We build low-voltage switchboards and need our own incoming breaker: three poles, 2000 A, air-insulated, and withdrawable from a cradle.
A faulty breaker must be exchangeable without touching the busbars.

1. Volume is 3,000 a year. The aim is a works cost of 1,600 euros with cradle. Tooling must pay back within two years.
2. It carries 2000 A at 400 V, 50 Hz, continuously, with a terminal rise of at most 70 K.
3. It breaks 80 kA, carries 50 kA for 1 s and withstands a 12 kV impulse, to IEC 60947-2.
4. Connected, it fits 420 wide, 500 deep and 480 mm high. Breaker and cradle weigh at most 75 kg.
5. Busbar connections are flat ends 60 x 20 mm with four 13 mm holes on 28 x 28. Phases are 95 mm apart, in two rows 112 mm apart.
6. The shelf has four M10 holes on 265 x 175. The cubicle's rear frame has four M8 holes on 352 x 298. The earth lug is for M8.
7. It has three positions, shown at the front: connected, test (control circuits only) and isolated. Live main contacts are covered when isolated. It must not be moved out of "connected" while closed.
8. One person moves it between positions with at most 100 N.
9. It closes within 80 ms and opens within 40 ms of a command, local or remote. An opening command always wins.
10. It must also close when the supply is dead, after at most eight hand strokes of 120 N. With 400 V present it is ready again within 7 s.
11. At least 40 control wires, on M3 screws that take fork lugs up to 7 mm wide.
12. The front is IP30 in the switchboard door. Protection settings can be sealed. Arc gas leaves away from the operator.

# The design

**What the brief turns into**

1. **Currents.** A 60 x 20 bar carries 2000/1200 = 1.7 A/mm². I allow 2 A/mm² in bars and plug contacts, and 4 in short moving parts cooled at both ends.
2. **Short circuit.** 50 kA has a first peak of about 105 kA. The current goes in at one row and out at the other, and this loop pushes the breaker out of its cradle. One pole gives about 2·10⁻⁷ x 105,000² x ln(112/10) = 5.3 kN. An 80 kA fault peaks near 176 kA before the contacts part, and pushes almost three times as hard, with about 15 kN. These are estimates, but they decide how the breaker is held.

**Fitting three poles and a drive into 420 mm**

3. **Mechanism in front of the poles.** The pole block is 284 wide at the 95 pitch. A drive beside it, 86 wide over its frames, would bring the breaker to 370. The cradle adds about 95, so that makes 465. In front, it costs depth, which we have.
4. **Arc chutes above the contacts.** Gas rises, turns through a baffle and leaves by ten slots at the rear of the cover. A 3 mm laminate wall under the cover's front edge stands between the gas and the control contacts, and reaches down to 2 mm above the chutes. Without the wall and the cover's lip that carries it, that way would be 46 mm high and, with 46 x 320 = 14,700 mm², twice as large as the slots with 10 x 12 x 57 = 6,840 mm².
5. **Pressed sides.** The cradle's sides are 3 mm DC01 with an 8 mm raised boss for stiffness. Plain 6 mm plate would add about 6 kg for the pair and use up most of the mass reserve.

**Carrying 2000 A through parts that move**

6. **Plug contacts.** Each of six clusters has 20 copper fingers of 6 x 8.5 mm: 1020 mm², 2.0 A/mm². They grip a 60 x 20 stub.
7. **Main contacts.** Eight fingers a pole, 6 x 13 mm, carry 3.2 A/mm². Each has its own 70 mm² braid, at 3.6 A/mm². At 50 kA the braids see 89 A/mm² and warm by about 50 K in the second.
8. **Stubs are forged.** Milling one from a 60 x 46 x 110 block turns about 1.3 kg of copper into chips. At 18,000 a year the cost aim rules that out.
9. **Breaking.** The cage swings about 13.5 degrees and opens a 22 mm gap. Two longer middle fingers part last, on a tungsten-copper tip, and spare the silver ones. Thirteen steel splitters, with runner and horn, divide the arc into 14. At 25 to 30 V each that is 350 to 420 V, against a phase peak of 327 V. The first pole to clear faces 1.5 times that, 490 V, so the 80 kA test must show whether 14 arcs are enough.
10. **Insulation.** Each pole has its own cell in a BMC base and lid with overlapping joints.

**Moving the breaker, then holding it against a short circuit**

11. **Racking.** A Tr14x3 screw moves a rack 50 mm in 16.7 turns. A cross shaft turns two forked cams, which draw both rails 54 mm together, so the breaker can't skew.
12. **The forks must not hold it.** Even half of 5.3 kN on a fork gives 2650 x 67.5²/52 = 232 N m. That is 2.9 kN on teeth of module 2 in 4 mm plate, or about 840 MPa in S355. So the cams turn 12 degrees further and hook over the front carrying pins. The thrust then runs through the hub to the side plate and by-passes the teeth.
13. **Positions.** Test is 42 mm out. The control contacts are still on their strips there, and leave them before 54 mm. When isolated, 35 mm separates stub and cluster, and a shutter covers the windows.
14. **Interlock.** A cam on the right side plate lifts a lever that turns the trip shaft almost as soon as the breaker moves, and frees it again before "test".

**Closing without a supply, opening whatever happens**

15. **Stored energy.** A direct closing magnet would need the supply at that moment. Two springs, about 35 J by estimate, close the breaker through a drive lever, which a cam shaft swings back against them. The shaft turns 325 degrees to charge.
16. **Hand and motor.** A 65 degree stroke takes four ratchet teeth, or 60 degrees, so six strokes charge it. The bought gear motor runs at 12 rpm, and 325/72 = 4.5 s.
17. **Trip free.** A toggle 1.5 mm past centre holds the contacts closed. Its foot stands on a latched lever. If the trip shaft turns, the foot gives way, whatever the closing side does.
18. **Protection.** An iron-cored transformer in each pole feeds the trip unit: 2000 A / 8000 turns = 0.25 A. Air-cored coils measure, because they don't saturate.

**Forty wires across a 324 mm cradle**

19. One row at a pitch that takes 7 mm forks would need 40 x 9.6 = 384 mm. Two staggered rows give 24 + 23 = 47 ways. Each strip ends under the carrier, where a sliding contact on the breaker meets it.

**Making 3,000 a year**

- Blanked or progressive-die parts: cluster fingers (360,000 a year), splitters (117,000) and terminal strips. Their quantity has to pay for the tools.
- Laser-cut parts: the mechanism's levers, latches, cams and frames. Drive lever, trip lever, latches, hook and charging cams are 16MnCr5, case-hardened.
- Pressed BMC: pole base and lid, cages, chutes and rear panel. It asks for draft and even walls.
- Injection moulded parts: beam, fascia, terminals, handle and bobbins. One button shape serves both commands.
- Turned parts: pins and shafts. Those of the toggle and its latch are hardened.
- Bought parts: gear motor, auxiliary switch, dampers, braids, needle cages, pulse rectifiers and standard fasteners.

**Putting it together**

1. Braze the tips, weld the braids, and fill the cages with springs and fingers.
2. Bolt the stubs into the base, add the transformers, close the lid and drop in the chutes.
3. Mount the main shaft. Build the mechanism between its frames with the closing springs caged by a wire, pull the wires, and pin the links.
4. Add handle, coils, control plug, side plates with motor and trip unit, wiring and fascia.
5. Build the cradle round the breaker: base, racking drive, left side with its rail, breaker and bridge with control terminals, right side, rear panel with clusters and shutter, top cover and front beam.
6. Rack the breaker out and in, and test.

**Check against the brief**

1. Cost: not costed, nor is the tooling's two-year payback; both must be worked out before release. Forged stubs, laser-cut levers, parts shared between left and right, and bought standard parts serve it.
2. 2000 A: the densities are inside my limits. The 70 K rise is to be tested.
3. 80 kA, 50 kA for 1 s and 12 kV: to be tested, with hooks and toggle at the 80 kA peak. Their strength has to be worked out first, under the thrust of all three poles.
4. Size: met. It is 380 wide (of 420) over the earth stud, 452 deep (of 500) from the door catch to the bar ends, and 435 high (of 480) over the cover rivets. Mass: met, at 65 kg of 75.
5. Busbar ends: met, at 60 x 20 mm with four 13 mm holes on 28 x 28, 95 and 112 mm apart. Exchange without touching them: met, since they stay on the cradle and the breaker lifts off its drawn-out rails.
6. Shelf, rear frame and earth: met, with holes on 265 x 175 and 352 x 298, and an M8 stud.
7. Positions and shutter: met. A pointer shows connected, test at 42 mm and isolated at 54, and the shutter drops 26 mm over 24 mm windows. Not to be moved out of "connected" while closed: missed. The interlock doesn't block the crank: it opens a closed breaker in the first few millimetres, while the plug contacts still grip. Its timing is to be tested. If the contacts have welded, it can't open them, and the crank would part the plug contacts under load. Before release, a lock worked by the main shaft must bar the crank until the main contacts are open, with a sealed release so that a welded breaker can still be exchanged once both rows of bars are dead. Its way from the shaft in the breaker down to the screw in the cradle, which has to part when the breaker is drawn out, and its strength against a forced crank have to be worked out. The model doesn't have this lock.
8. Racking force: about 5 N m on a 70 mm crank is 71 N. To be tested, since it rests on an estimated 1000 N to enter the clusters.
9. Opening and closing times: to be tested. Opening always wins: met, by the toggle's latched foot.
10. Six strokes of eight and 4.5 s of 7: met. The hand force, about 90 N by estimate, is to be tested.
11. Control wires: met, with 47 for 40, and 9.6 - 1.4 = 8.2 mm between fins for the 7 mm forks.
12. Sealing: met, by a wire through the key cover's eye and drilled screws. Gas direction is to be tested: the slots face the rear, and the wall under the top cover bars the way to the control contacts in front, but it leaves 2 mm over the chutes and wider gaps between and beside them. It may raise the pressure in the chutes, so the 80 kA test has to be made with it. IP30 is to be tested at the handle's slot.

Trade-offs I accept:

- Fingers and braids run warmer than the bars.
- The trip shaft covers its latch by only 0.8 mm, so a screw must set it on each breaker.
- The bars and terminals behind the front are open and rely on the cubicle.

design.py (build123d, millimetres) builds the pieces and their assembly, and ends with product, the parts list, where each made piece names the folder of its shop programs. Its other words: bodies: what moves as one, the first standing still; joins: how the copies of a body hold; joints: a tree, each at 0 in the pose drawn; stops: copies that meet at the end of a range; loops: pins that close a linkage; couples: gears, screws, belts and cables; followers: pushed along until they touch; springs: their two ends; order: each copy with the way it comes from, and how far; show: about six seconds of the product at work; stands: false if it is held, hung or bolted down; mounted: what a wall, door or bench holds; along: threaded on before the wire is fixed; pushed: stays until it is moved on; part_of: the larger machine; limbs: a latch, tab or flap that bends as part of its piece; yearly: how many are made in a year; spec: the ratings, loads, sizes and flows of such a product; drives: what moves each axis; tools: tool points with their payload; harnesses: wires and cables with their ends, holds and runs, cut to length. Part 1 of 7:

FILE: design.py
"""Drawout air circuit breaker, three poles, 2000 A: connected, open and discharged."""

import math
from functools import cache

from build123d import *


# Datum: x = 0 in the middle pole, y = 0 at the side plates' front edge, z = 0 under the base.
# Pairs are (y, z) on faces square to x, (x, z) on faces square to y, (x, y) on faces square to z.
# Angles about x count from the rear (+y) upward.


def polar(centre, radius, angle):
    return centre[0] + radius * math.cos(math.radians(angle)), centre[1] + radius * math.sin(math.radians(angle))


def bearing(start, end):
    return math.degrees(math.atan2(end[1] - start[1], end[0] - start[0]))


def turned(point, centre, angle):
    return polar(centre, math.dist(centre, point), bearing(centre, point) + angle)


def swing(centre, start, end):
    return (bearing(centre, end) - bearing(centre, start) + 180) % 360 - 180


def knee(a, length_a, b, length_b, hand):
    """Where two links from a and b meet; hand 1 is to the left of the line from a to b."""
    span = math.dist(a, b)
    return polar(a, length_a, bearing(a, b) + hand * math.degrees(math.acos((length_a**2 + span**2 - length_b**2) / (2 * length_a * span))))


def crossing(a, angle_a, b, angle_b):
    return polar(a, math.dist(a, b) * math.sin(math.radians(angle_b - bearing(a, b))) / math.sin(math.radians(angle_b - angle_a)), angle_a)


ZERO = (0, 0)
SIDES = (1, -1)  # right, left
DRAFT = 1
DRILL_POINT = 118
DEEP_DRAFT = 0.5
FORGE_DRAFT, STEEL_FORGE_DRAFT = 3, 7
PIN_GRIP, PIN_PLAY = 0.03, 0.1  # of pressed and of running pins
DOWEL_OVER, DOWEL_UNDER = 0.01, 0.02  # a hardened dowel is m6, and its seat is so much under size
NEEDLE_PLAY = 0.02  # across a needle cage
PLATE = 3

# Main circuit
POLE_PITCH = 95
POLES = (-POLE_PITCH, 0, POLE_PITCH)
WALL_X = POLE_PITCH / 2  # between two poles
MID_Z = 163
ROW_PITCH = 112
UPPER_Z, LOWER_Z = MID_Z + ROW_PITCH / 2, MID_Z - ROW_PITCH / 2
WAYS = [(x, z) for x in POLES for z in (UPPER_Z, LOWER_Z)]
BAR_W, BAR_T = 60, 20
BAR_Y = (332, 425)
BAR_HOLE, BAR_HOLE_PITCH = 13, 28  # busbar pad for four M12
BAR_PINS = [(-18, 353.5), (18, 353.5)]
BRACKET_SCREWS = [(-20, 30), (20, 30)]
STUB_END = 318  # the clusters keep their full grip for 10 of racking; the interlock trips within 5
CLUSTER_Y, CLUSTER_PIN_Z, CLUSTER_SCREW_X = 323, 27.1, 18
FINGER_T, FINGER_PITCH = 6, 6.2
CLUSTER_XS = [(k - 4.5) * FINGER_PITCH for k in range(10)]
FINGER_XS = [(k - 3.5) * FINGER_PITCH for k in range(8)]
ARCING_XS = FINGER_XS[3:5]  # the middle two are longer, and draw the arc under the splitters' notch

# Cradle sides
SIDE_X = 165
INNER_X = SIDE_X - PLATE
SIDE_TOP, SHOULDER_Y, SHOULDER_Z = 424, 294, 341
BOSS_RISE, SKIRT_RISE, JOGGLE_X, EMBOSS_SLOPE = 8, 3, SIDE_X - 2, 55
FLANGE_Y, FLANGE_X, FLANGE_HOLE_X = 343, 187.5, 176
FLANGE_ZS = ((0, MID_Z - 95), (MID_Z + 95, SHOULDER_Z))
PANEL_BOLT_ZS, PANEL_PEG_Z, MOUNT_ZS = (54, 272), 300, (26, 324)
PANEL_BOLTS = [(s * FLANGE_HOLE_X, z) for s in SIDES for z in PANEL_BOLT_ZS]
BASE_BOLTS = [(77, 15), (122, 15), (262, 15)]
EARTH_STUD = BASE_BOLTS[1]
BRIDGE_SCREWS = [(75, 414), (92, 414)]
COVER_SCREWS = [(153, 418), (266, 418)]
GRIP_FRAME = (133, 254, 344, 410)
GRIP_WINDOW, GRIP_DEPTH = (143, 244, 351, 389), 14
GRIP_BARB_X, GRIP_BARB_Z = -PLATE - 0.1, (369, 382)
STAY = (331, 166)
INTERLOCK_SCREW, INTERLOCK_PEGS = (79, 266), [(54, 266), (104, 266)]

# Rails
CHANNEL_H, CHANNEL_Y = 40, (12, 286)
GUIDE_X, GUIDE_LIP, GUIDE_LENGTH = 150, 2.3, 246
CHANNEL_X, DRIVE_PLATE_T = 152.6, 2.5
GUIDE_EDGES, GUIDE_GAP, GUIDE_Z = (13, 38), CHANNEL_H / 2 + 0.1, 29  # from the rail's middle
UPPER_RIVETS, LOWER_RIVETS, GUIDE_BOLTS, BOSS_RIVET = (18, 59, 133), (133,), (17, 31), 222
RAIL_X = (152.75, 158.75)
RACKING, TEST, PULL_OUT = 54, 42, 180
CHANNEL_STOP_X, CHANNEL_STOP_Y, RAIL_STOP = 156.5, 160, (48, MID_Z + 13.5)
CARRYING_PINS, CARRY_D = [(y, MID_Z + 4.5) for y in (84, 176)], 12
LOCK_Y, LOCK_D, LOCK_DROP = 92, 6, 2.8  # a roller locks rail to channel but when disconnected
EARTH_SCREW_YS, EARTH_CONTACT_Y, EARTH_Z, EARTH_LEAF_T = (96, 108), 166, 32.5, 2

# Racking drive
CROSSBEAM_Y = 25
SCREW_Z, SCREW_D, SCREW_PITCH = 26, 14, 3
CREST_GAP, THREAD_TIP = 0.25, 1.05  # Tr14x3 to ISO 2904: the room at the crests, and the root's width with backlash
NUT_Y, NUT_W, SCREW_BEARING_Y, THRUST_Y = (124, 150), 25, (150, 160), 161.6
SCREW_THREAD_Y, SQUARE, SQUARE_END = (70, SCREW_BEARING_Y[0] - 0.5), 8, 16
RACK_W, RACK_TOP, RACK_Y = 16, SCREW_Z - NUT_W / 2, (221, 288)
CAM_PIVOT, CAM_X, DRAWN_PIN = (162, 111), (145.9, 149.9), (205, MID_Z)
CAM_DWELL, CAM_SLOT = 12, CARRY_D + 0.1  # degrees that the cams turn on, once the breaker is home, to hook its front pins
CAM_SWING, TEST_SWING = (CAM_DWELL + swing(CAM_PIVOT, DRAWN_PIN, polar(DRAWN_PIN, travel + PIN_PLAY, 180)) for travel in (RACKING, TEST))
GEAR_MODULE, SECTOR_TEETH, GEAR_TEETH = 2, 80, 24
RACK_MODULE, PINION_TEETH = 1.5, 18
MESH_ANGLE = -50
CROSS = polar(CAM_PIVOT, GEAR_MODULE * (SECTOR_TEETH + GEAR_TEETH) / 2, MESH_ANGLE)
CROSS_D, HUB_D = 16, 14
HUB_JOURNAL = 22
CROSS_BEARING_X, CROSS_FOOT = -15, 13.2
CROSS_SCREWS = [(CROSS_BEARING_X, CROSS[0] + s * 19) for s in SIDES]
SIDE_BEARINGS = [(CROSS_D, CROSS), (HUB_D, CAM_PIVOT)]
GEAR_X, GEAR_W, GEAR_PIN_D, GEAR_PIN_X, PINION_PIN_X = 143.5, 8, 5, 156.5, RACK_W / 2 + 6
PINION_R = RACK_MODULE * PINION_TEETH / 2
RACK_TRAVEL = math.radians(CAM_SWING * SECTOR_TEETH / GEAR_TEETH) * PINION_R
CRANKING = 360 * RACK_TRAVEL / SCREW_PITCH
POINTER_X, POINTER_Y, POINTER_T, POINTER_SEAT, RAMP_X = -45, 96, 2.8, 4.9, -35
ROD_D, ROD_START, ROD_ARM = 5, -12, 22
POINTER_CLIP_Y = CROSSBEAM_Y + PLATE + 0.1
CRANK_X, CRANK_D, CRANK_PIN_YS, CRANK_END, FORK_W, FORK_FLOOR = -101, 14, (42, 112), 218, 5.2, 6.5
BEAM_Y, NOSE_Y, BEAM_X = -7, -16, 146
BEAM_SCREWS, BEAM_SEAT, BEAM_WINDOW = [(134, 20), (-134, 32)], 10, (0, 8, 24, 38)

# Rear panel and shutter
PANEL_Y = (294, FLANGE_Y + PLATE, 364)  # front, parting, rear
PANEL_Z, EAR_T = (54, 272), 8
PANEL_FLOOR, NUT_SEAT = 352, 356
SHUTTER_Y, SHUTTER_DROP = (289.7, 291.7), 26
MASK_SCREWS = [(s * WALL_X, z) for s in SIDES for z in (44, 298)]
SHUTTER_GUIDES = [(s * WALL_X, z) for s in SIDES for z in (112, 222)]
SHUTTER_PIN_Z, MASK_PIN_Z, NECK_D, NECK_AT = 195, 122, 2.8, 1.8
SHUTTER_SPRING_Y = SHUTTER_Y[1] - 10 + NECK_AT
SHUTTER_PIVOT, SHUTTER_LEVER_X, SHUTTER_ARM_ANGLE, SHUTTER_SWING = (258, 308), 154, -10, 36
SHUTTER_ROLL = polar(ZERO, 18, -40)
TAIL_Z = SHUTTER_PIVOT[1] + SHUTTER_ROLL[1] - 3

# Top cover and control terminals
COVER_Y, COVER_TOP, COVER_T = (122, 289), 433, 1.5
COVER_LIP, GAS_WALL_T, GAS_WALL_RIVETS = 402, 3, [(x, 408) for x in (-144, -48, 48, 144)]  # their heads stand under the bridge's rear edge
VENT_PITCH, VENTS = 32, 10
LINER_RIVETS = [(s * 149, y) for s in SIDES for y in (132, 277)]
BRIDGE_Y, BRIDGE_TOP = 62, 427.5
HANGER_X, HANGER_Y, HANGER_PITCH = 137, 81.5, 15
HANGER_SCREWS = [(s * HANGER_X, HANGER_Y + k * HANGER_PITCH / 2) for s in SIDES for k in SIDES]
CARRIER_SCREWS = [(s * 127, 417) for s in SIDES]
POST_SCREWS, POST_NUT_Y = [(s * 126, 398) for s in SIDES], 46.5
WAY_PITCH = 9.6
ODD_XS = [(k - 11.5) * WAY_PITCH for k in range(24)]
EVEN_XS = [(k - 11) * WAY_PITCH for k in range(23)]
ODD_SEAT, EVEN_SEAT, STRIP_T, STRIP_W = (36, 407), (48, 421.5), 0.8, 2.2
TIER_Y, TIER_TOP, RIB_XS = 40.5, 413, EVEN_XS[3::4]
BARRIER_XS = [x + s * WAY_PITCH / 4 for x in ODD_XS for s in SIDES]
CONTACT_W, LIP_T, LIP_XS, LIP_ZS = 1.8, 0.8, (0.55, -0.8), (367, 370.6)  # lips of carrier and plug pass each other between the ways: offsets and edges
CARRIER_Z, CARRIER_TOP = 372, 428
WELD_TONGUES, WELD_TONGUE_H = [(s * 116.6, 388) for s in SIDES], 1.2  # the welded joint of front and carrier
PLUG_Z, PLUG_FLOOR, PLUG_CLAMP_Y, LOW_BARRIER = 350, 360, (66, 78.4), 3.4
PLUG_SCREWS = [(s * 121, 72.2) for s in SIDES]

# Poles
BODY_X, BODY_Z = 142, (66, 347)
LID_Y, SPLIT_Y, BACK_Y = 118, 172, 262
CELL_W, CELL_BACK, STUB_WALL = 70, 222, 7
HEAD_Y, HEAD_H, TIP_T = 208, 46, 3
STUB_SCREW_X, STUB_SCREW_Z = 20, 17
STUB_SCREWS = [(s * STUB_SCREW_X, k * STUB_SCREW_Z) for s in SIDES for k in SIDES]
HORN_SCREWS = [(-10, 216.5), (10, 216.5)]
OUTER_WALL_X = 135.5
INNER_BOLTS = [(s * WALL_X, z) for s in SIDES for z in (75, 322)]
OUTER_BOLTS, EAR_D = [(s * x, z) for s in SIDES for x, z in ((130, 65), (139.5, 324))], 17
BODY_BOLTS, BODY_GRIP = ((LID_Y + 8, INNER_BOLTS), (LID_Y, OUTER_BOLTS)), 109  # seat of the heads, places
CHEEK_SCREWS = [(y, z) for y in (127, 215) for z in (240.5, 301)]
CHEEK_DOWELS = [(135, 95), (215, 95)]
EYE_Y, EYE_X, EYE_TOP = (137, 197), 155.5, 354  # the lifting eyes stand over the breaker's centre of mass
CT_Y, CT_COVER_SCREWS = 238, [(s * x, 158) for s in SIDES for x in (WALL_X, OUTER_WALL_X)]
WIREWAY_Z, WIREWAY_W, WIREWAY_DEPTH, CT_LEAD_X, CT_SLIT, CT_SLIT_W = 146, 9, 6, -20, 13.5, 15
SUPPLY_SPAN, CORE_SPAN, SENSOR_SPAN = (1.5, 13.5), (5, 10), (13.5, 20)  # in the case, from its outer floor; 4 of resin lie over them
INSERTS = {4: (6, 8.5), 5: (7, 10), 6: (8, 15)}  # moulded in, closed at the end: outside, length
CAGE_PIVOT = (SPLIT_Y, 110)
CAGE_LINK, FINGER_STOP = (-16, 104), (13, 52)  # from the cage's pivot, closed
FINGER_PIVOT, FINGER_PIN_D = (23, 76), 10  # so high that a short circuit's loop force presses the tips on as hard as the current parts them
SPRING_ZS, SPRING_SEATS, FINGER_FACE, ARCING_FACE, PAPER_T = (96, 108), (-5, 20), 33.6, 40, 0.5
POLE_LINK, LINK_SLOT = 51, (4.7, 199.5, 229.7)  # half width, from and to along z
BRAID_END, BRAID_T, BRAID_W = (24, 46), 16, 5.6
ARCING_TIP_T, ARCING_TIP_Z = 1.5, (26.5, 36.5)  # over the stub's middle
CHUTE_Y, SPLITTER_Z = (124, 214), (264, 332)
SPLITTER_YS = [131 + 5.5 * k for k in range(14)]
CHUTE_FOOT, CHUTE_TOP, CAP_TOP, CAP_FLOOR, BAFFLE_FLOOR = 258, 360.5, 366, 2.5, 4
CAP_SCREWS = [(s * 37, 206) for s in SIDES]
CHUTE_BOLTS, CHUTE_EAR_D = [(s * 41.2, 137) for s in SIDES], 11.4  # through cap and housing into the lid
CHUTE_SCREWS = [(s * 24, 226) for s in SIDES]

# Mechanism
FRAME_X = 40
MAIN, ARM, ARM_OPEN = (84, 249), 34, -94
MAIN_SCREW_ZS = (MAIN[1] - 19, MAIN[1] + 19)
FRAME_SCREW_X, FRAME_SCREW_ZS = 53, (92, MAIN[1] - 20, MAIN[1] + 20)
KEEPER_T, KEEPER_SCREWS = 5, list(zip((96, 100), MAIN_SCREW_ZS))
PILLARS, PILLAR_HOLE = [(10, 92), (60, 86), KEEPER_SCREWS[1]], 17
PIVOT_D, PIVOT_END, TRIP_PIVOT_D, TRIP_PIVOT_END = 12, 10, 16, 12
ARM_PIN = polar(MAIN, ARM, ARM_OPEN)
TRIP_PIVOT, TRIP_ARM, TRIP_FACE = (50, 232), 30, 120
TOGGLE_FOOT_SET = polar(TRIP_PIVOT, TRIP_ARM, 244)
TOGGLE, OVER_CENTRE, KNEE_R = 35.5, 1.5, 7
ARM_PIN_CLOSED = knee(MAIN, ARM, TOGGLE_FOOT_SET, 2 * math.sqrt(TOGGLE**2 - OVER_CENTRE**2), 1)
CLOSING = swing(MAIN, ARM_PIN, ARM_PIN_CLOSED)
KNEE_CLOSED = knee(TOGGLE_FOOT_SET, TOGGLE, ARM_PIN_CLOSED, TOGGLE, 1)
LINK_CLOSED = bearing(TOGGLE_FOOT_SET, KNEE_CLOSED)
STOP_R, ARM_R, HEEL_R = 5, 9, 4
STOP = crossing(polar(KNEE_CLOSED, KNEE_R + STOP_R, LINK_CLOSED + 90), LINK_CLOSED, polar(MAIN, ARM_R + STOP_R, ARM_OPEN - 90), ARM_OPEN)  # for the toggle past centre and the open arms
DAMPER_X, DAMPER_Y, DAMPER_STROKE, DAMPER_TIP_R = 74, 109, 6.5, 2.5
DAMPER_ARM_R, DAMPER_LEAN = 6, -7  # the arm lies square to the plunger at half the stroke
DAMPER_TIP = crossing(polar(MAIN, DAMPER_ARM_R + DAMPER_TIP_R, DAMPER_LEAN - 90), DAMPER_LEAN, (DAMPER_Y, 0), 90)
DAMPER_BOSS_Z, DAMPER_SCREW_ZS, DAMPER_BLOCK_T = (202, 217), (173, 209), 18
DRIVE_PIVOT, DRIVE_SWING, NOSE_SLOPE = (22, 176), 31, 32
NOSE_TOP = polar(KNEE_CLOSED, 0.8, NOSE_SLOPE - 90)  # the knee's centre where the lever leaves it
NOSE_OFFSET = math.dist(ARM_PIN, NOSE_TOP) * math.sin(math.radians(bearing(ARM_PIN, NOSE_TOP) - NOSE_SLOPE))
KNEE = polar(ARM_PIN, TOGGLE, NOSE_SLOPE + 180 - math.degrees(math.asin(NOSE_OFFSET / TOGGLE)))
TOGGLE_FOOT = knee(TRIP_PIVOT, TRIP_ARM, KNEE, TOGGLE, -1)
RESET = swing(TRIP_PIVOT, TOGGLE_FOOT, TOGGLE_FOOT_SET)
TRIP_STOP, TRIP_STOP_D, RESET_SPARE = polar(TRIP_PIVOT, 18, 152), 8, 2  # degrees that the lever can go past the latch
LATCH_R, LATCH_ARM, LATCH_LEAN, LATCH_X = 8, 52, 5, 6.7  # the load leans off the latch's pivot, and throws it out when the trip shaft lets go
LATCH_ROLLER_SET = polar(polar(TRIP_PIVOT, 26.5, TRIP_FACE), LATCH_R, TRIP_FACE - 90)
LATCH_PIVOT = polar(LATCH_ROLLER_SET, LATCH_ARM, TRIP_FACE - 90 - LATCH_LEAN)
LATCH_ROLLER = knee(LATCH_PIVOT, LATCH_ARM, TRIP_PIVOT, TRIP_ARM + LATCH_R, -1)
LATCHING = swing(LATCH_PIVOT, LATCH_ROLLER, LATCH_ROLLER_SET)
TRIP_SHAFT, TRIP_D, CATCHING, TRIP_SPARE = (42, 284), 10, 9.5, 6  # degrees that it turns over the latch, and on after freeing it
LATCH_REACH = math.dist(LATCH_PIVOT, TRIP_SHAFT) - PIN_PLAY
TRIP_EDGE = knee(TRIP_SHAFT, (TRIP_D - PIN_PLAY) / 2, LATCH_PIVOT, LATCH_REACH, -1)
TRIP_FLAT, TRIP_NOTCH = bearing(TRIP_SHAFT, TRIP_EDGE) + 90 + CATCHING, 9  # the way that its flat looks from the paddles, and half its length
LATCH_TOP = bearing(LATCH_PIVOT, TRIP_EDGE) + 0.1 - LATCHING
LATCH_SEAT = polar(LATCH_PIVOT, 24, LATCH_TOP)
CAGE_PIN = knee(CAGE_PIVOT, math.hypot(*CAGE_LINK), ARM_PIN, POLE_LINK, -1)
CAGE_OPEN = bearing(CAGE_PIVOT, CAGE_PIN) - bearing(ZERO, CAGE_LINK)
CHARGE, CHARGED, CAM_BASE, ROLLER_R = (50, 130), 325, 13, 8
CAM_CREST, CAM_FALL = 315, 1.3  # degrees of the shaft, and of the drive lever
CHARGE_FLAT, TONGUE_X, TONGUE_W = 6.5, (76, 84), 6
CAM_ROLLER = knee(DRIVE_PIVOT, 46, CHARGE, CAM_BASE + ROLLER_R, -1)
HOOK_PIN_CHARGED, HOOK_ROLLER_R, HOOK_ROLLER_X = polar(CHARGE, 22, 197), 5.5, (9.6, 17.6)
HOOK_PIN = turned(HOOK_PIN_CHARGED, CHARGE, -CHARGED)
HOOK_X, HOOK_SEAT, HOOK_SWING = 13, (16.5, TRIP_PIVOT[1]), 8
CLOSER_X, CLOSER_NOSE, ANVIL_Z = (15.15, 17.15), (1, 238.5), 266
CLAW_X, CLAW_PIVOT, CLAW_PIN, CLAW_PEG, CLAW_DROP = (17.35, 23.35), (33, 253), (8, 245), (37.5, 262.5), 10.5  # degrees that the claw drops when the breaker is ready
CLAW_PIN_LIFTED = turned(CLAW_PIN, CLAW_PIVOT, -CLAW_DROP)
FEELER_D = 3
FEELERS = [(19, TRIP_SHAFT, 32, -50 - CATCHING), (22.7, MAIN, 26, 120)]  # pins across these shafts lift the claw while the breaker is tripped or closed: x, axis, reach, angle
HOOK_GUIDE_R = 12
SPRING_PIN, ANCHOR, CLOSING_SPRING_X = (84, 188), (101, 76), 25.5
ROD_ANGLE = bearing(ANCHOR, SPRING_PIN)
CLOSING_SEATS = (polar(ANCHOR, 7, ROD_ANGLE), polar(SPRING_PIN, -5 - PLATE, ROD_ANGLE))
CAGING_HOLE = (math.dist(ANCHOR, SPRING_PIN) - 4.5, -7.3)  # along and across the spring rod
FLAG_PIVOT, FLAG_R, FLAG_CRANK, FLAG_PIN = (24, 200), 31, (15, 223), (50, 183)
FLAG_STUD_D, FLAG_CLIP_X, FLAG_WEB_X, OPENING_SPRING_X = 5.8, 16.65, (17.4, 19.4), 30
BUTTON_PIVOT, BUTTON_X, BUTTON_SWING = (4, 266), 26, 16.5
FRAME_BORES = [(20, CHARGE), (TRIP_PIVOT_END, TRIP_PIVOT), (PIVOT_END, DRIVE_PIVOT), (PIVOT_END, LATCH_PIVOT), (8, ANCHOR), (8, STOP), (6, TRIP_STOP), (5, FLAG_PIVOT), (4, BUTTON_PIVOT)]
RATCHET_TEETH, RATCHET_X, RATCHET_T, HANDLE_SWING = 24, 47, 4.8, 65
PAWL_ANGLES, PAWL_XS, PAWL_CLIP_XS = (60, 330), (47.9, RATCHET_X), (44.6, 49.6)  # on the handle, on the frame
PAWL_PIVOT, PAWL_PIN_D, PAWL_PEG, PAWL_SEAT = (33, 0), 8, (44, 10), (32, 10)
HANDLE_X, HANDLE_HUB_END = (50.5, 73), 76.2
POST_HALF = math.degrees(math.asin((PAWL_PIN_D - PIN_PLAY) / 2 / PAWL_PIVOT[0]))
HANDLE_LUGS = (PAWL_ANGLES[1] + POST_HALF, PAWL_ANGLES[1] - POST_HALF - HANDLE_SWING)  # they meet the holding pawl's pin at rest, and at the end of the stroke
HANDLE_SCREWS = [(5, 280), (7, 200), (28, 108)]
SHIELD_Y, SHIELD_SCREWS = 23, [(34, 222), (34, 252)]
HANDLE_PEG = polar(CHARGE, 33, 150)
MOTOR_SCREWS, COUNTERSINK = [(62, 96), (98, 96), (98, 138)], 11.2  # flush, for the racking cam to pass
SWITCH_SCREWS = [(58, 212), (58, 232)]
SHELF_Z, ACTUATOR_X, ACTUATOR_Y, COIL_STROKE = 297, -68, 69, 7
COIL_SEATS = [(sum(CLOSER_X) / 2, 63), (-BUTTON_X, 66), (ACTUATOR_X, ACTUATOR_Y)]  # closing coil, shunt release, trip actuator
COIL_H, COIL_R, BOBBIN_D, COIL_SCREWS, PLUNGER_TIP = 30, 12.5, 15, [(-8, 29), (8, 29)], TRIP_SHAFT[1] + PLATE / 2 + 1
BOBBIN_R, BOBBIN_FLANGE, COIL_LEAD_Z, YOKE_LEG = 14, 2.5, 8, 18.5
POLE_FACE, POLE_TOP, MAGNET_T, ACTUATOR_BORE, ACTUATOR_SEATS = 17, 40, 2, 7.2, (10, 36)  # over the shelf
RESET_PINS = [(ACTUATOR_Y + 1, PLUNGER_TIP + 4.5), (94, 306)]  # the reset crank's nose in the actuator's plunger, and its pin in the button's stem
RESET_CRANK_X = (-96.5, ACTUATOR_X - 2.4)
SHELF_SCREW_Z, PLUG_BRACKET_SCREW_Z = 309, 335
MECHANISM_SEATS = [(s * x, z) for s in SIDES for x, zs in ((FRAME_SCREW_X, FRAME_SCREW_ZS + DAMPER_SCREW_ZS), (OUTER_WALL_X, MAIN_SCREW_ZS)) for z in zs]
BRACKET_SEATS = [(s * WALL_X, z) for s in SIDES for z in (SHELF_SCREW_Z, PLUG_BRACKET_SCREW_Z)]
INTERLOCK_PIVOT, INTERLOCK_PINS, INTERLOCK_PADDLE_X = (92, 280), [(-26, 8.2), (26, -4)], 136
SHORT_CLIPS, KNEE_CLIPS = (-9.1, 8.4), (-12.3, 11.6)  # x of the E-clips on pins and shafts
ARM_CLIPS = (*KNEE_CLIPS, -16.9, -14.4)
TRIP_SCREW, PADDLE_W = (-50, 58), 7  # the screw sets how far the trip shaft covers the latch: 0.8
PADDLES = [(ACTUATOR_X, 0, 27), (TRIP_SCREW[0], 0, 20), (-BUTTON_X, -18, 27), (INTERLOCK_PADDLE_X, 0, 27)]  # x, and from and to along y
TRIP_LANDS = [(-FRAME_X - 5, 0.2 - FRAME_X), (-TRIP_NOTCH - 1, TRIP_NOTCH + 1), (FRAME_X - 0.2, FRAME_X + 5)]  # ground
TRIP_SPRING_ARM, BUTTON_SPRING_Y = 12, 15
TRIP_SEAT = turned((TRIP_SHAFT[0] - TRIP_SPRING_ARM, TRIP_SHAFT[1] + PLATE / 2), TRIP_SHAFT, -CATCHING)
SPRING_PEGS = [(-BUTTON_X, TRIP_SEAT[0]), (-LATCH_X, LATCH_SEAT[0]), *[(s * BUTTON_X, BUTTON_SPRING_Y) for s in SIDES]]

# Fascia and trip unit
FASCIA_X, FASCIA_Y, FASCIA_Z, WALL = 143, (-13, 46), (71, 327), 2.5
FASCIA_SCREWS = [(s * 146, 335) for s in SIDES]
FASCIA_FOOT_SCREWS, FASCIA_FOOT_Z = [(s * 29, 30) for s in SIDES], 74.5
UNIT_X, UNIT_W, UNIT_Z, UNIT_Y = -96, 76, (81, 312), (-9, 33)
UNIT_MOUNTS = [(-20, 112), (5, 112), (-20, 262), (5, 262)]
UNIT_SCREWS = [(s * 30, z) for s in SIDES for z in (122, 184, 290)]
BOARD_Y, BOARD_T, BOARD, UNIT_SEAT = 3, 1.6, (-35, 35, 85, 309.5), 50
UNIT_SOCKETS = {"J1": (7, 0, 286, 5.08), "J2": (12, -8, WIREWAY_Z, 2.5), "J3": (5, 13, 232, 5.08)}  # ways, x, z, pitch
KEY_SWITCH_H, KEY_GAP = 2.5, 0.2
DISPLAY = (-27, 19, 201, 218)
KEYS = [(x, 104) for x in (-24, -12, 0, 12, 24)]
LAMPS = [(x, 192) for x in (-17, -9, -1, 7, 15)] + [(x, 171) for x in (-17, -6, 5, 16)] + [(x, 120) for x in (-14, -1, 12)]
RESET_BUTTON, RESET_D, RESET_NOTCH, POP_OUT = (-3, RESET_PINS[1][1]), 6, 8, 8
SEAL_SCREWS = [(s * 25, 94) for s in SIDES]
TEST_SOCKET, TEST_PEG = (15, 92.5), (11.52, 96.25)  # JST VH, 24 V for setting and testing
HANDLE_SLOT = (HANDLE_X[0] - 1.2, HANDLE_X[1] + 1.2, 75, 315)
DOOR_EDGE, DOOR_FACE, CATCH_Z, CATCH_TIP = -55.5, -20.8, (106, 120), -27
SEAL_HEAD, SEAL_SLOT = 4.5, 1.2
BEZEL_Y, DOOR_HINGE, DOOR_Z, DOOR_SWING, CATCH_SWING = -16, (-136, -18.5), (78, 315), 181, 7

# Wiring
TAIL_AT = (55.4, 353)  # y and z where a wire is soldered on its sliding contact
TIE_TABS, SHELF_TIES = [(98, 60, 309), (-108, 60, 320)], [(-26, 41), (14, 30)]
MOTOR_LEADS = (112, 64, 200)
BRACKET_STUD, SHELF_STUD, CHEEK_STUD, LUG_T = (-134, 98), (-78, 108), (98, 302), 0.8
STRAP_STUD, STRAP_T, STRAP_W = (90, 125), 3, 20
SWITCH_TAB_XS, SWITCH_TAB_Y, SWITCH_TAB_PITCH, SWITCH_TAB_TOP = [90.5 + 13 * k for k in range(4)], 22, 12, 247


# Sketches and features that the pieces share


def mirrored(points):
    """A half outline and its mirror image about the second axis."""
    return [*points, *((-p[0], *p[1:]) for p in reversed(points))]


def from_pivot(point, pivot):
    return point[0] - pivot[0], point[1] - pivot[1]


def outline(*points, r=0):
    """A polygon; a third number at a corner, or r for all of them, rounds it."""
    area = sum(a[0] * b[1] - a[1] * b[0] for a, b in zip(points, points[1:] + points[:1]))
    with BuildSketch(mode=Mode.PRIVATE) as sketch:
        Polygon(*[p[:2] for p in (points if area > 0 else points[::-1])], align=None)
        for p in points:
            if radius := p[2] if len(p) > 2 else r:
                fillet(sketch.vertices().sort_by_distance((*p[:2], 0))[0], radius)
    return sketch.sketch


def rect(u0, u1, v0, v1, r=0):
    return outline((u0, v0), (u1, v0), (u1, v1), (u0, v1), r=r)


def rects(width, height, *centres):
    with BuildSketch(mode=Mode.PRIVATE) as sketch:
        with Locations(*centres or [ZERO]):
            Rectangle(width, height)
    return sketch.sketch


def discs(d, *centres):
    with BuildSketch(mode=Mode.PRIVATE) as sketch:
        with Locations(*centres or [ZERO]):
            Circle(d / 2)
    return sketch.sketch


def hexagon(across_flats, centre=ZERO):
    with BuildSketch(mode=Mode.PRIVATE) as sketch:
        with Locations(centre):
            RegularPolygon(across_flats / 2, 6, major_radius=False)
    return sketch.sketch


def link(a, b, radius_a, radius_b=None):
    """Two circles and their tangents: a link, an arm or a slot."""
    radius_b = radius_b or radius_a
    way, spread = bearing(a, b), math.degrees(math.acos((radius_a - radius_b) / math.dist(a, b)))
    with BuildSketch(mode=Mode.PRIVATE) as sketch:
        with BuildLine():
            ThreePointArc(*[polar(a, radius_a, way + k) for k in (spread, 180, -spread)])
            ThreePointArc(*[polar(b, radius_b, way + k) for k in (-spread, 0, spread)])
            for k in (spread, -spread):
                Line(polar(a, radius_a, way + k), polar(b, radius_b, way + k))
        make_face()
    return sketch.sketch


def sector(radius, start, end, centre=ZERO):
    with BuildSketch(mode=Mode.PRIVATE) as sketch:
        with BuildLine():
            CenterArc(centre, radius, start, end - start)
            Polyline(polar(centre, radius, end), centre, polar(centre, radius, start))
        make_face()
    return sketch.sketch


def folded(thickness, radius, *points):
    """The edge view of bent sheet, from its middle line and inside radius."""
    ways = [bearing(a, b) for a, b in zip(points, points[1:])]
    faces = {1: [], -1: []}
    for point, before, after in zip(points, ways[:1] + ways, ways + ways[-1:]):
        bend = (after - before + 180) % 360 - 180
        for side, corners in faces.items():
            corner = polar(point, side * thickness / 2 / math.cos(math.radians(bend / 2)), before + bend / 2 + 90)
            corners.append((*corner, 0 if not bend else radius if side * bend > 0 else radius + thickness))
    return outline(*faces[1], *faces[-1][::-1])


def gear(module, teeth, first, count=None):
    """Involute teeth of 20 degrees, the first at that angle; with count, a sector."""
    pitch_r = module * teeth / 2
    base_r, root_r, tip_r = pitch_r * math.cos(math.radians(20)), pitch_r - 1.25 * module, pitch_r + module

    def involute(r):
        pressure = math.acos(min(base_r / r, 1))
        return math.degrees(math.tan(pressure) - pressure)

    def flank(k, r, side):
        half = math.degrees((math.pi / 4 - 0.03) * module / pitch_r) + involute(pitch_r) - involute(r)
        return polar(ZERO, r, first + 360 * k / teeth + side * half)

    with BuildSketch(mode=Mode.PRIVATE) as sketch:
        with BuildLine():
            for k in range(count or teeth):
                for side in SIDES:
                    ThreePointArc(*[flank(k, r, side) for r in (max(base_r, root_r), pitch_r, tip_r)])
                    if base_r > root_r:
                        Line(flank(k, root_r, side), flank(k, base_r, side))
                RadiusArc(flank(k, tip_r, 1), flank(k, tip_r, -1), tip_r)
                if k + 1 != count:
                    RadiusArc(flank(k + 1, root_r, -1), flank(k, root_r, 1), root_r)
            if count:
                Polyline(flank(count - 1, root_r, 1), ZERO, flank(0, root_r, -1))
        make_face()
    return sketch.sketch


def pad(axis, start, end, *sketches, draft=0, r=0, mode=Mode.ADD):
    """Extrudes sketches along an axis; with draft they narrow from start to end, and r rounds the end."""
    plane = {"x": Plane.YZ.offset(start), "y": Plane.XZ.offset(-start), "z": Plane.XY.offset(start)}[axis]
    depth = start - end if axis == "y" else end - start
    bases = [face if face.normal_at().Z > 0 else -face for sketch in sketches for face in sketch.faces()]
    prisms = [Solid.extrude(face, (0, 0, abs(depth))) for face in bases]
    if draft:
        prisms = [prism.draft(prism.faces().sort_by(Axis.Z)[1:-1], Plane.XY, draft) for prism in prisms]
    if r:
        prisms = [prism.fillet(r, prism.faces().sort_by(Axis.Z)[-1].edges()) for prism in prisms]
    add([plane * (prism if depth > 0 else prism.mirror(Plane.XY)) for prism in prisms], mode=mode)


def cut(axis, start, end, *sketches, draft=0, r=0):
    pad(axis, start, end, *sketches, draft=draft, r=r, mode=Mode.SUBTRACT)


def trim(axis, start, end, sketch):
    pad(axis, start, end, sketch, mode=Mode.INTERSECT)


def blend(radius):
    """Rounds the inside corners that the last feature has made."""
    new, normals = set(edges(Select.LAST)), {}
    for side in faces():
        for corner in side.edges():
            if corner in new:
                normals.setdefault(corner, []).append(side.normal_at(corner @ 0.5))
    fillet([corner for corner, pair in normals.items() if pair[0].cross(pair[-1]).dot(corner % 0.5) < -0.5], radius)


def rooted(axis, start, end, sketch, draft=DRAFT):
    """A rib or boss with the blend at its foot, to be patterned."""
    floor = axis, start, 2 * start - end, rects(1000, 1000)
    with BuildPart(mode=Mode.PRIVATE) as rib:
        pad(*floor)
        pad(axis, start, end, sketch, draft=draft)
        blend(0.6)
        cut(*floor)
    return rib.part


def shaft(axis, start, *steps, lead=0.5):
    """A turned body from (diameter, end) steps, chamfered at both ends."""
    corners, at = [], start
    for d, end in steps:
        corners += [(at, d / 2), (end, d / 2)]
        at = end
    if lead:
        corners[:1] = [(start, steps[0][0] / 2 - lead), (start + lead, steps[0][0] / 2)]
        corners[-1:] = [(at - lead, steps[-1][0] / 2), (at, steps[-1][0] / 2 - lead)]
    plane, about = {"x": (Plane.XY, Axis.X), "y": (Plane.YZ, Axis.Y), "z": (Plane.ZX, Axis.Z)}[axis]
    revolve(plane * outline((start, 0), *corners, (at, 0)), about)


# Standard parts
PAN_HEADS = {2.9: (5.5, 2.4), 3: (5.6, 2.4), 3.5: (6.6, 2.9), 4: (8, 3.1), 5: (9.5, 3.7), 6: (12, 4.6)}
HEXAGONS = {4: (7, 2.8, 3.2), 5: (8, 3.5, 4.7), 6: (10, 4, 5.2), 8: (13, 5.3, 6.8)}  # across flats, head, nut
WASHERS = {3: (3.2, 7, 0.5), 5: (5.3, 10, 1), 6: (6.4, 12, 1.6), 8: (8.4, 16, 1.6)}
LOCK_WASHERS = {4: (4.1, 7.6, 0.9), 5: (5.1, 9.2, 1.2), 6: (6.1, 11.8, 1.6), 8: (8.1, 14.8, 2)}  # DIN 127, drawn flat
SAFETY_WASHERS = {3: (3.2, 5.5, 0.45), 4: (4.3, 7, 0.5), 5: (5.3, 9, 0.6), 6: (6.4, 10, 0.7)}  # DIN 9250, drawn flat
CLINCH_NUTS = {4: (5.4, 7.9, 2), 5: (6.4, 8.7, 2), 6: (8.7, 11, 4)}  # shank, body, height
CLIPS = {3.2: (7, 0.6), 4: (9, 0.7), 5: (11, 0.7), 6: (12, 0.7), 8: (16, 1)}  # groove: outside, thickness


def clip_grooves(groove, *faces, axis="x"):
    """Grooves for E-clips that stand on these coordinates."""
    for at in faces:
        cut(axis, at - 0.025, at + CLIPS[groove][1] + 0.025, discs(20) - discs(groove))


@cache
def make_pan_screw(d, length):
    head, height = PAN_HEADS[d]
    with BuildPart() as screw:
        pad("z", 0, height, discs(head))
        fillet(screw.edges().sort_by(Axis.Z)[-1], 0.55 * height)
        pad("z", -length, 0, discs(d))
        cut("z", height, 0.4 * height, rects(0.55 * head, 0.2 * d), rects(0.2 * d, 0.55 * head))
    return screw.part


@cache
def make_cap_screw(length):
    with BuildPart() as screw:
        shaft("z", -length, (6, 0), (10, 6))
        cut("z", 6, 2.7, hexagon(5))
    return screw.part


def hexagon_head(d, height):
    flats = HEXAGONS[d][0]
    pad("z", 0, height, hexagon(flats))
    corners = [(0, 0), (0.48 * flats, 0), (0.6 * flats, 0.07 * flats), (0.6 * flats, height - 0.07 * flats), (0.48 * flats, height), (0, height)]
    revolve(Plane.XZ * outline(*corners), Axis.Z, mode=Mode.INTERSECT)


@cache
def make_bolt(d, length):
    with BuildPart() as bolt:
        hexagon_head(d, HEXAGONS[d][1])
        pad("z", -length, 0, discs(d))
        chamfer(bolt.edges().sort_by(Axis.Z)[0], 0.6)
    return bolt.part


@cache
def make_nut(d, collar=0):
    with BuildPart() as nut:
        hexagon_head(d, HEXAGONS[d][2])
        if collar:
            pad("z", HEXAGONS[d][2], HEXAGONS[d][2] + collar, discs(1.5 * d), draft=20)
        cut("z", 0, 2 * d, discs(d))
    return nut.part


@cache
def make_ring(bore, outside, length):
    """Washers, rollers, spacers and the room of a coil."""
    with BuildPart() as ring:
        pad("z", 0, length, discs(outside))
        cut("z", 0, length, discs(bore))
    return ring.part


def make_washer(d):
    return make_ring(*WASHERS[d])


@cache
def make_lock_washer(d):
    bore, outside, thickness = LOCK_WASHERS[d]
    with BuildPart() as washer:
        pad("z", 0, thickness, discs(outside))
        cut("z", 0, thickness, discs(bore), rect(-outside, 0, -d / 12, d / 12))
    return washer.part


@cache
def make_dowel(d, length):
    with BuildPart() as dowel:
        shaft("z", 0, (d, length), lead=d / 10)
    return dowel.part


@cache
def make_slotted_pin(d, length):
    with BuildPart() as pin:
        shaft("z", 0, (d + PIN_GRIP, length), lead=d / 10)
        cut("z", 0, length, discs(0.6 * d), rect(0, d, -0.05 * d, 0.05 * d))
    return pin.part


@cache
def make_grooved_pin(d, length):
    with BuildPart() as pin:
        shaft("z", 0, (d + PIN_GRIP, length), lead=d / 10)
        cut("z", 0, length, *[outline(polar(ZERO, 0.42 * d, a), polar(ZERO, 0.55 * d, a - 9), polar(ZERO, 0.55 * d, a + 9)) for a in (20, 140, 260)])
    return pin.part


def make_necked_pin(length):
    with BuildPart() as pin:
        add(make_grooved_pin(4, length))
        cut("z", length - NECK_AT - 0.4, length - NECK_AT + 0.4, discs(5) - discs(NECK_D))
    return pin.part


def make_dog_screw():
    with BuildPart() as screw:
        shaft("z", -20, (4, -16.8), (6, 0))
        cut("z", 0, -3.5, hexagon(3))
    return screw.part


def make_weld_nut():
    with BuildPart() as nut:
        pad("z", 0, 6.5, hexagon(14))
        cut("z", 0, 6.5, discs(8))
    return nut.part


def make_rivet(d, grip):
    with BuildPart() as rivet:
        shaft("z", -grip - 0.6 * d, (1.75 * d, -grip), (d, 0), (1.75 * d, 0.6 * d), lead=0)
        fillet([rivet.edges().filter_by(GeomType.CIRCLE).sort_by(Axis.Z)[k] for k in (0, -1)], 0.55 * d)
    return rivet.part


@cache
def make_clip(groove):
    outside, thickness = CLIPS[groove]
    with BuildPart() as clip:
        pad("z", 0, thickness, discs(outside))
        cut("z", 0, thickness, discs(groove), rect(0, outside, -0.42 * groove, 0.42 * groove))
    return clip.part


def make_snap_ring():
    with BuildPart() as ring:
        pad("z", 0, 1.2, discs(17))
        cut("z", 0, 1.2, discs(13), rect(-1, 1, 0, 9))
    return ring.part


def make_insert(d=3):
    with BuildPart() as insert:
        pad("z", -4, 0, discs(d + 1))
        cut("z", -4, 0, discs(d))
    return insert.part


@cache
def make_moulded_insert(d):
    outside, length = INSERTS[d]
    with BuildPart() as insert:
        pad("z", -length, 0, discs(outside))
        cut("z", 0.5 - length, 0, discs(d))
    return insert.part


def insert_seats(axis, face, way, d, centres):
    cut(axis, face, face + way * INSERTS[d][1], discs(INSERTS[d][0], *centres))


def make_push_on_clip():
    with BuildPart() as clip:
        pad("z", 0, 0.3, discs(11.5))
        cut("z", 0, 0.3, discs(5), *[link(ZERO, polar(ZERO, 3.8, 60 * k), 0.4) for k in range(6)])
    return clip.part


def make_flush_screw():
    with BuildPart() as screw:
        revolve(Plane.XZ * outline((0, 0), (3.4, 0), (1.75, -1.9), (1.75, -13), (0, -16)), Axis.Z)
        cut("z", -1.2, 0, rects(3.6, 0.7), rects(0.7, 3.6))
    return screw.part


def make_countersunk_screw():
    with BuildPart() as screw:
        revolve(Plane.XZ * outline((0, 0), (COUNTERSINK / 2, 0), (2.5, 2.5 - COUNTERSINK / 2), (2.5, -12), (0, -12)), Axis.Z)
        cut("z", -2, 0, hexagon(3))
    return screw.part


def make_button_screw():
    with BuildPart() as screw:
        shaft("z", -10, (4, 0), (7.6, 2.2), lead=0)
        fillet(screw.edges().sort_by(Axis.Z)[-1], 1.8)
        cut("z", 2.2, 0.7, hexagon(2.5))
    return screw.part


def make_magnet():
    with BuildPart() as magnet:
        shaft("z", 0, (12, MAGNET_T), lead=0.2)
    return magnet.part


def other_hand(piece):
    with BuildPart() as mirror_image:
        mirror(piece, Plane.YZ)
    return mirror_image.part


# Cradle frame


@cache
def side_form():
    """The body whose right face is the right side plate's outside, with boss, skirt and joggle."""
    octagon = [(174, 55), (240, 122), (298, 122), (372, 72)]
    skirt = [(-10, -15), (213, -15), (213, 112), (188, 112, 6), (177, 91, 12), (148, 91, 12), (140, 112, 8), (103, 112, 6), (103, 147, 12), (76, 147, 12), (76, 112, 6), (-10, 112)]
    with BuildPart() as foot:
        pad("x", JOGGLE_X, SIDE_X + SKIRT_RISE, outline((243, -15), (350, -15), (350, 95), (291, 95), (243, 36, 25)), draft=EMBOSS_SLOPE)
        trim("z", -15, 95, outline((JOGGLE_X, 240), (SIDE_X + SKIRT_RISE, 240), (SIDE_X + SKIRT_RISE, 298, 30), (JOGGLE_X, FLANGE_Y - 5)))
    with BuildPart() as form:
        pad("z", -30, 440, outline((150, -20), (SIDE_X, -20), (SIDE_X, 312), (JOGGLE_X, 320), (JOGGLE_X, 380), (150, 380)))
        pad("x", SIDE_X, SIDE_X + SKIRT_RISE, outline(*skirt), draft=EMBOSS_SLOPE)
        fillet(form.edges().filter_by(Plane.YZ).filter_by_position(Axis.Y, -15, 300).filter_by_position(Axis.Z, -20, MID_Z), 6)
        pad("x", JOGGLE_X, SIDE_X + BOSS_RISE, outline(*[(y, MID_Z + z) for y, z in octagon], *[(y, MID_Z - z) for y, z in octagon[::-1]], r=34), draft=EMBOSS_SLOPE)
        fillet(form.faces().sort_by(Axis.X)[-1].edges(), 10)
        add(foot.part)
    return form.part


def side_openings():
    low, high = MID_Z - 21, MID_Z + 21
    windows = [rect(y0, y1, low, high, 1) for y0, y1 in ((9, 25), (123, 139), (212, 230))] + [outline((48, low), (58, low), (66, high), (48, high), r=1), rect(*GRIP_WINDOW, 3)]
    slots = [link((39, 60), (39, 78), 7), link((BRIDGE_Y + 1, 385), (BRIDGE_Y + 1, 396), 1.6), *[link((y, z), (y, z + 3), 2.7) for y, z in BRIDGE_SCREWS]]
    rivets = [(y, MID_Z + GUIDE_Z) for y in (*UPPER_RIVETS, BOSS_RIVET)] + [(y, MID_Z - GUIDE_Z) for y in (*LOWER_RIVETS, *GUIDE_BOLTS, BOSS_RIVET)]
    spare = [discs(9, (150, 9)), discs(6, (100, 16)), discs(5, (151, 67)), discs(3.5, (60, 15))]
    return [*windows, *slots, *spare, discs(5.2, *rivets), discs(9, *BASE_BOLTS), discs(8.3, SHUTTER_PIVOT), discs(6.4, STAY), discs(4.5, *COVER_SCREWS)]


def interlock_openings():
    keyhole = link((135, 270), (136, 271), 14) + outline((111, 263), (127, 246), (146, 261), (126, 281), (115, 270)) + link(INTERLOCK_PEGS[1], (120, 266), 4.1)
    window = outline((62, 202, 1), (111, 202, 14.5), (111, 232, 14.5), (62, 232, 1))
    return [keyhole, window, discs(8.2, INTERLOCK_PEGS[0], (54, 231)), discs(4.5, INTERLOCK_SCREW), discs(4, (70, 281), (70, 240), (166, 263), (165, 221)), rect(157, 163, 226, 232, 1)]


def flange_openings():
    return [discs(9, *[(FLANGE_HOLE_X, z) for z in PANEL_BOLT_ZS + MOUNT_ZS]), discs(8.2, (FLANGE_HOLE_X, PANEL_PEG_Z))]


@cache
def side_pressing():
    """What both side plates share, drawn as the right one."""
    bend_y, middle = FLANGE_Y - PLATE, JOGGLE_X - PLATE / 2
    edge = [(47, 0), (bend_y, 0), (bend_y, FLANGE_ZS[0][1] + 4), (FLANGE_Y + 1, MID_Z - 76), (FLANGE_Y + 1, MID_Z + 76), (bend_y, FLANGE_ZS[1][0] - 4), (bend_y, SHOULDER_Z), (SHOULDER_Y, SHOULDER_Z, 1.5)]
    edge += [(SHOULDER_Y, 416, 2), (287, SIDE_TOP, 2), (10, SIDE_TOP, 2), (0, 413, 2), (0, 120, 1.5), (18, 120, 1.5), (18, 60, 4), (27, 49, 4), (47, 49, 1.5)]
    with BuildPart() as plate:
        add(side_form())
        add(Pos(-PLATE, 0, 0) * side_form(), mode=Mode.SUBTRACT)
        trim("x", 155, 180, outline(*edge))
        for span in FLANGE_ZS:
            pad("z", *span, folded(PLATE, PLATE, (middle, bend_y - 1), (middle, FLANGE_Y + 1.5), (FLANGE_X, FLANGE_Y + 1.5)))
        cut("y", FLANGE_Y, FLANGE_Y + PLATE, *flange_openings())
        cut("x", 155, 180, *side_openings(), *[discs(d, centre) for d, centre in SIDE_BEARINGS])
    return plate.part


def make_right_side_plate():
    with BuildPart() as plate:
        add(side_pressing())
        cut("x", 155, 180, *interlock_openings())
    return plate.part


def make_left_side_plate():
    return other_hand(side_pressing())


def make_base_plate():
    wall_x = INNER_X + SKIRT_RISE - 1.5
    with BuildPart() as base:
        pad("y", 40, 296, folded(PLATE, 2, (-wall_x, 26), (-wall_x, 1.5), (wall_x, 1.5), (wall_x, 26)))
        cut("z", 0, 30, *[rect(s * 156, s * 170, y0, y1) for s in SIDES for y0, y1 in ((30, 66), (140, 252))])
        cut("x", -170, 170, discs(9, *BASE_BOLTS))
        cut("z", 0, PLATE, discs(11, *[(s * 132.5, y) for s in SIDES for y in (85, 260)]))  # four M10 on 265 x 175
        cut("z", 0, PLATE, discs(6, *CROSS_SCREWS))
        cut("z", 0, PLATE, *[rect(s * 50, s * 116, y0, y1, 10) for s in SIDES for y0, y1 in ((62, 158), (178, 274))])  # air inlets
    return base.part


def make_crossbeam():
    with BuildPart() as beam:
        pad("x", -FLANGE_X, FLANGE_X, folded(PLATE, 2, (CROSSBEAM_Y + 1.5, 47), (CROSSBEAM_Y + 1.5, 1.5), (40, 1.5)))
        holes = [discs(SCREW_D + 1, (0, SCREW_Z)), discs(5.2, (POINTER_X, SCREW_Z)), discs(CRANK_D + 0.4, (CRANK_X, SCREW_Z)), discs(CLINCH_NUTS[5][0], *BEAM_SCREWS)]
        cut("y", CROSSBEAM_Y, CROSSBEAM_Y + PLATE, *holes, rects(4, 30, *[(s * FLANGE_HOLE_X, 24) for s in SIDES]))
    return beam.part

def make_top_cover():
    top, wall_x = COVER_TOP - COVER_T / 2, INNER_X - COVER_T / 2
    front, rear = COVER_Y[0] + COVER_T / 2, COVER_Y[1] - COVER_T / 2
    with BuildPart() as cover:
        pad("x", -158.8, 158.8, folded(COVER_T, COVER_T, (front, COVER_LIP), (front, top), (rear, top), (rear, SHOULDER_Z)))
        pad("y", COVER_Y[0] + 3.2, COVER_Y[1] - 3.2, folded(COVER_T, COVER_T, (-wall_x, 411), (-wall_x, top), (wall_x, top), (wall_x, 411)))
        for y, low in ((COVER_Y[0], COVER_LIP), (COVER_Y[1] - COVER_T, SHOULDER_Z)):
            pad("y", y, y + COVER_T, rect(0.2 - INNER_X, INNER_X - 0.2, low, 429.6))
        for s in SIDES:
            pad("x", s * (INNER_X - COVER_T), s * INNER_X, rect(COVER_Y[0] + 2, COVER_Y[1] - 2, 411, 429.6))
        cut("y", 280, COVER_Y[1], rects(12, 57, *[((k - (VENTS - 1) / 2) * VENT_PITCH, 394) for k in range(VENTS)]))
        cut("x", -170, 170, discs(5.4, *COVER_SCREWS))
        cut("z", 430, COVER_TOP, discs(3.1, *LINER_RIVETS))
        cut("y", COVER_Y[0], COVER_Y[0] + COVER_T, discs(3.1, *GAS_WALL_RIVETS))
    return cover.part


def make_clinch_nut(d):
    shank, body, height = CLINCH_NUTS[d]
    with BuildPart() as nut:
        shaft("z", -0.9, (shank, 0), (body, height), lead=0)
        cut("z", -0.9, height, discs(d))
    return nut.part


def make_clinch_stud(d=4, length=10):
    with BuildPart() as stud:
        shaft("z", 0, (d, length), lead=0)
        chamfer(stud.edges().sort_by(Axis.Z)[-1], 0.45)
    return stud.part


def make_cover_liner():
    with BuildPart() as liner:
        pad("z", -2, 0, rect(-156, 156, COVER_Y[0] + 4, COVER_Y[1] - 4, 3))
        cut("z", -2, 0, discs(3.1, *LINER_RIVETS))
    return liner.part


def make_gas_wall():
    """Bars the arc's gas from the control contacts; the chutes' caps and the lifting eyes pass 2 below it."""
    with BuildPart() as wall:
        pad("y", 0, GAS_WALL_T, outline(*mirrored([(160, COVER_TOP - 6), (160, EYE_TOP + 2), (144, EYE_TOP + 2), (144, CAP_TOP + 2)]), r=2))
        cut("y", 0, GAS_WALL_T, discs(3.1, *GAS_WALL_RIVETS))
    return wall.part


def grip_opening(mode=Mode.SUBTRACT):
    y0, y1, z0, z1 = GRIP_WINDOW
    half = (y1 - y0) / 2
    pad("x", WALL, -GRIP_DEPTH, rect(1.9 - half, half - 1.9, z0 + 1.9, z1 - 2.8, 1.2), draft=DRAFT, mode=mode)


def barb_room(side, mode=Mode.SUBTRACT):
    """Behind a barb, for the side plate; it widens toward the rim."""
    half = (GRIP_WINDOW[1] - GRIP_WINDOW[0]) / 2
    pad("y", side * (half + 40), side * (half - 0.1), rect(GRIP_BARB_X - 0.7, 0.8, GRIP_BARB_Z[0] - 1.2, GRIP_BARB_Z[1] + 1.2), draft=DRAFT, mode=mode)


def make_grip():
    """Its collar keeps the plate's edge from the fingers, and is deepest above, where they lift."""
    y0, y1, z0, z1 = GRIP_WINDOW
    half, frame = (y1 - y0) / 2, (GRIP_FRAME[1] - GRIP_FRAME[0]) / 2
    with BuildPart() as grip:
        pad("x", 0, WALL, rect(-frame, frame, *GRIP_FRAME[2:], 4), draft=3, r=1.2)
        pad("x", 0, -GRIP_DEPTH, rect(0.5 - half, half - 0.5, z0 + 0.5, z1 - 0.5, 2.5), draft=DRAFT)
        blend(0.6)
        pad("z", *GRIP_BARB_Z, *[outline((0, s * (half - 1.2)), (0, s * (half + 0.6)), (-4, s * (half + 0.6)), (-10, s * (half - 1.2))) for s in SIDES])  # snap barbs
        for s in SIDES:
            barb_room(s)
        grip_opening()
        fillet(grip.faces().sort_by(Axis.X)[-1].inner_wires()[0].edges(), 2)
        cut("y", -half, half, outline((-4.5, z0), (-GRIP_DEPTH, z1 - 13), (-GRIP_DEPTH, z0)))
    return grip.part


def make_bridge():
    top, wall_x = BRIDGE_TOP - 1, INNER_X - 1
    with BuildPart() as bridge:
        pad("x", -157.5, 157.5, folded(2, 2, (BRIDGE_Y + 1, 385), (BRIDGE_Y + 1, top), (120, top), (120, 412)))
        pad("y", BRIDGE_Y + 4.5, 100, folded(2, 2, (-wall_x, 406), (-wall_x, top), (wall_x, top), (wall_x, 406)))
        pad("y", BRIDGE_Y, BRIDGE_Y + 2, rect(-161.5, 161.5, 385, 423), rect(-SIDE_X, SIDE_X, 385, 396))
        cut("x", -170, 170, discs(CLINCH_NUTS[5][0], *BRIDGE_SCREWS))
        cut("y", BRIDGE_Y, BRIDGE_Y + 2, discs(CLINCH_NUTS[5][0], *CARRIER_SCREWS), discs(4.5, *POST_SCREWS))
        cut("z", 424, BRIDGE_TOP, discs(5.5, *HANGER_SCREWS))
    return bridge.part
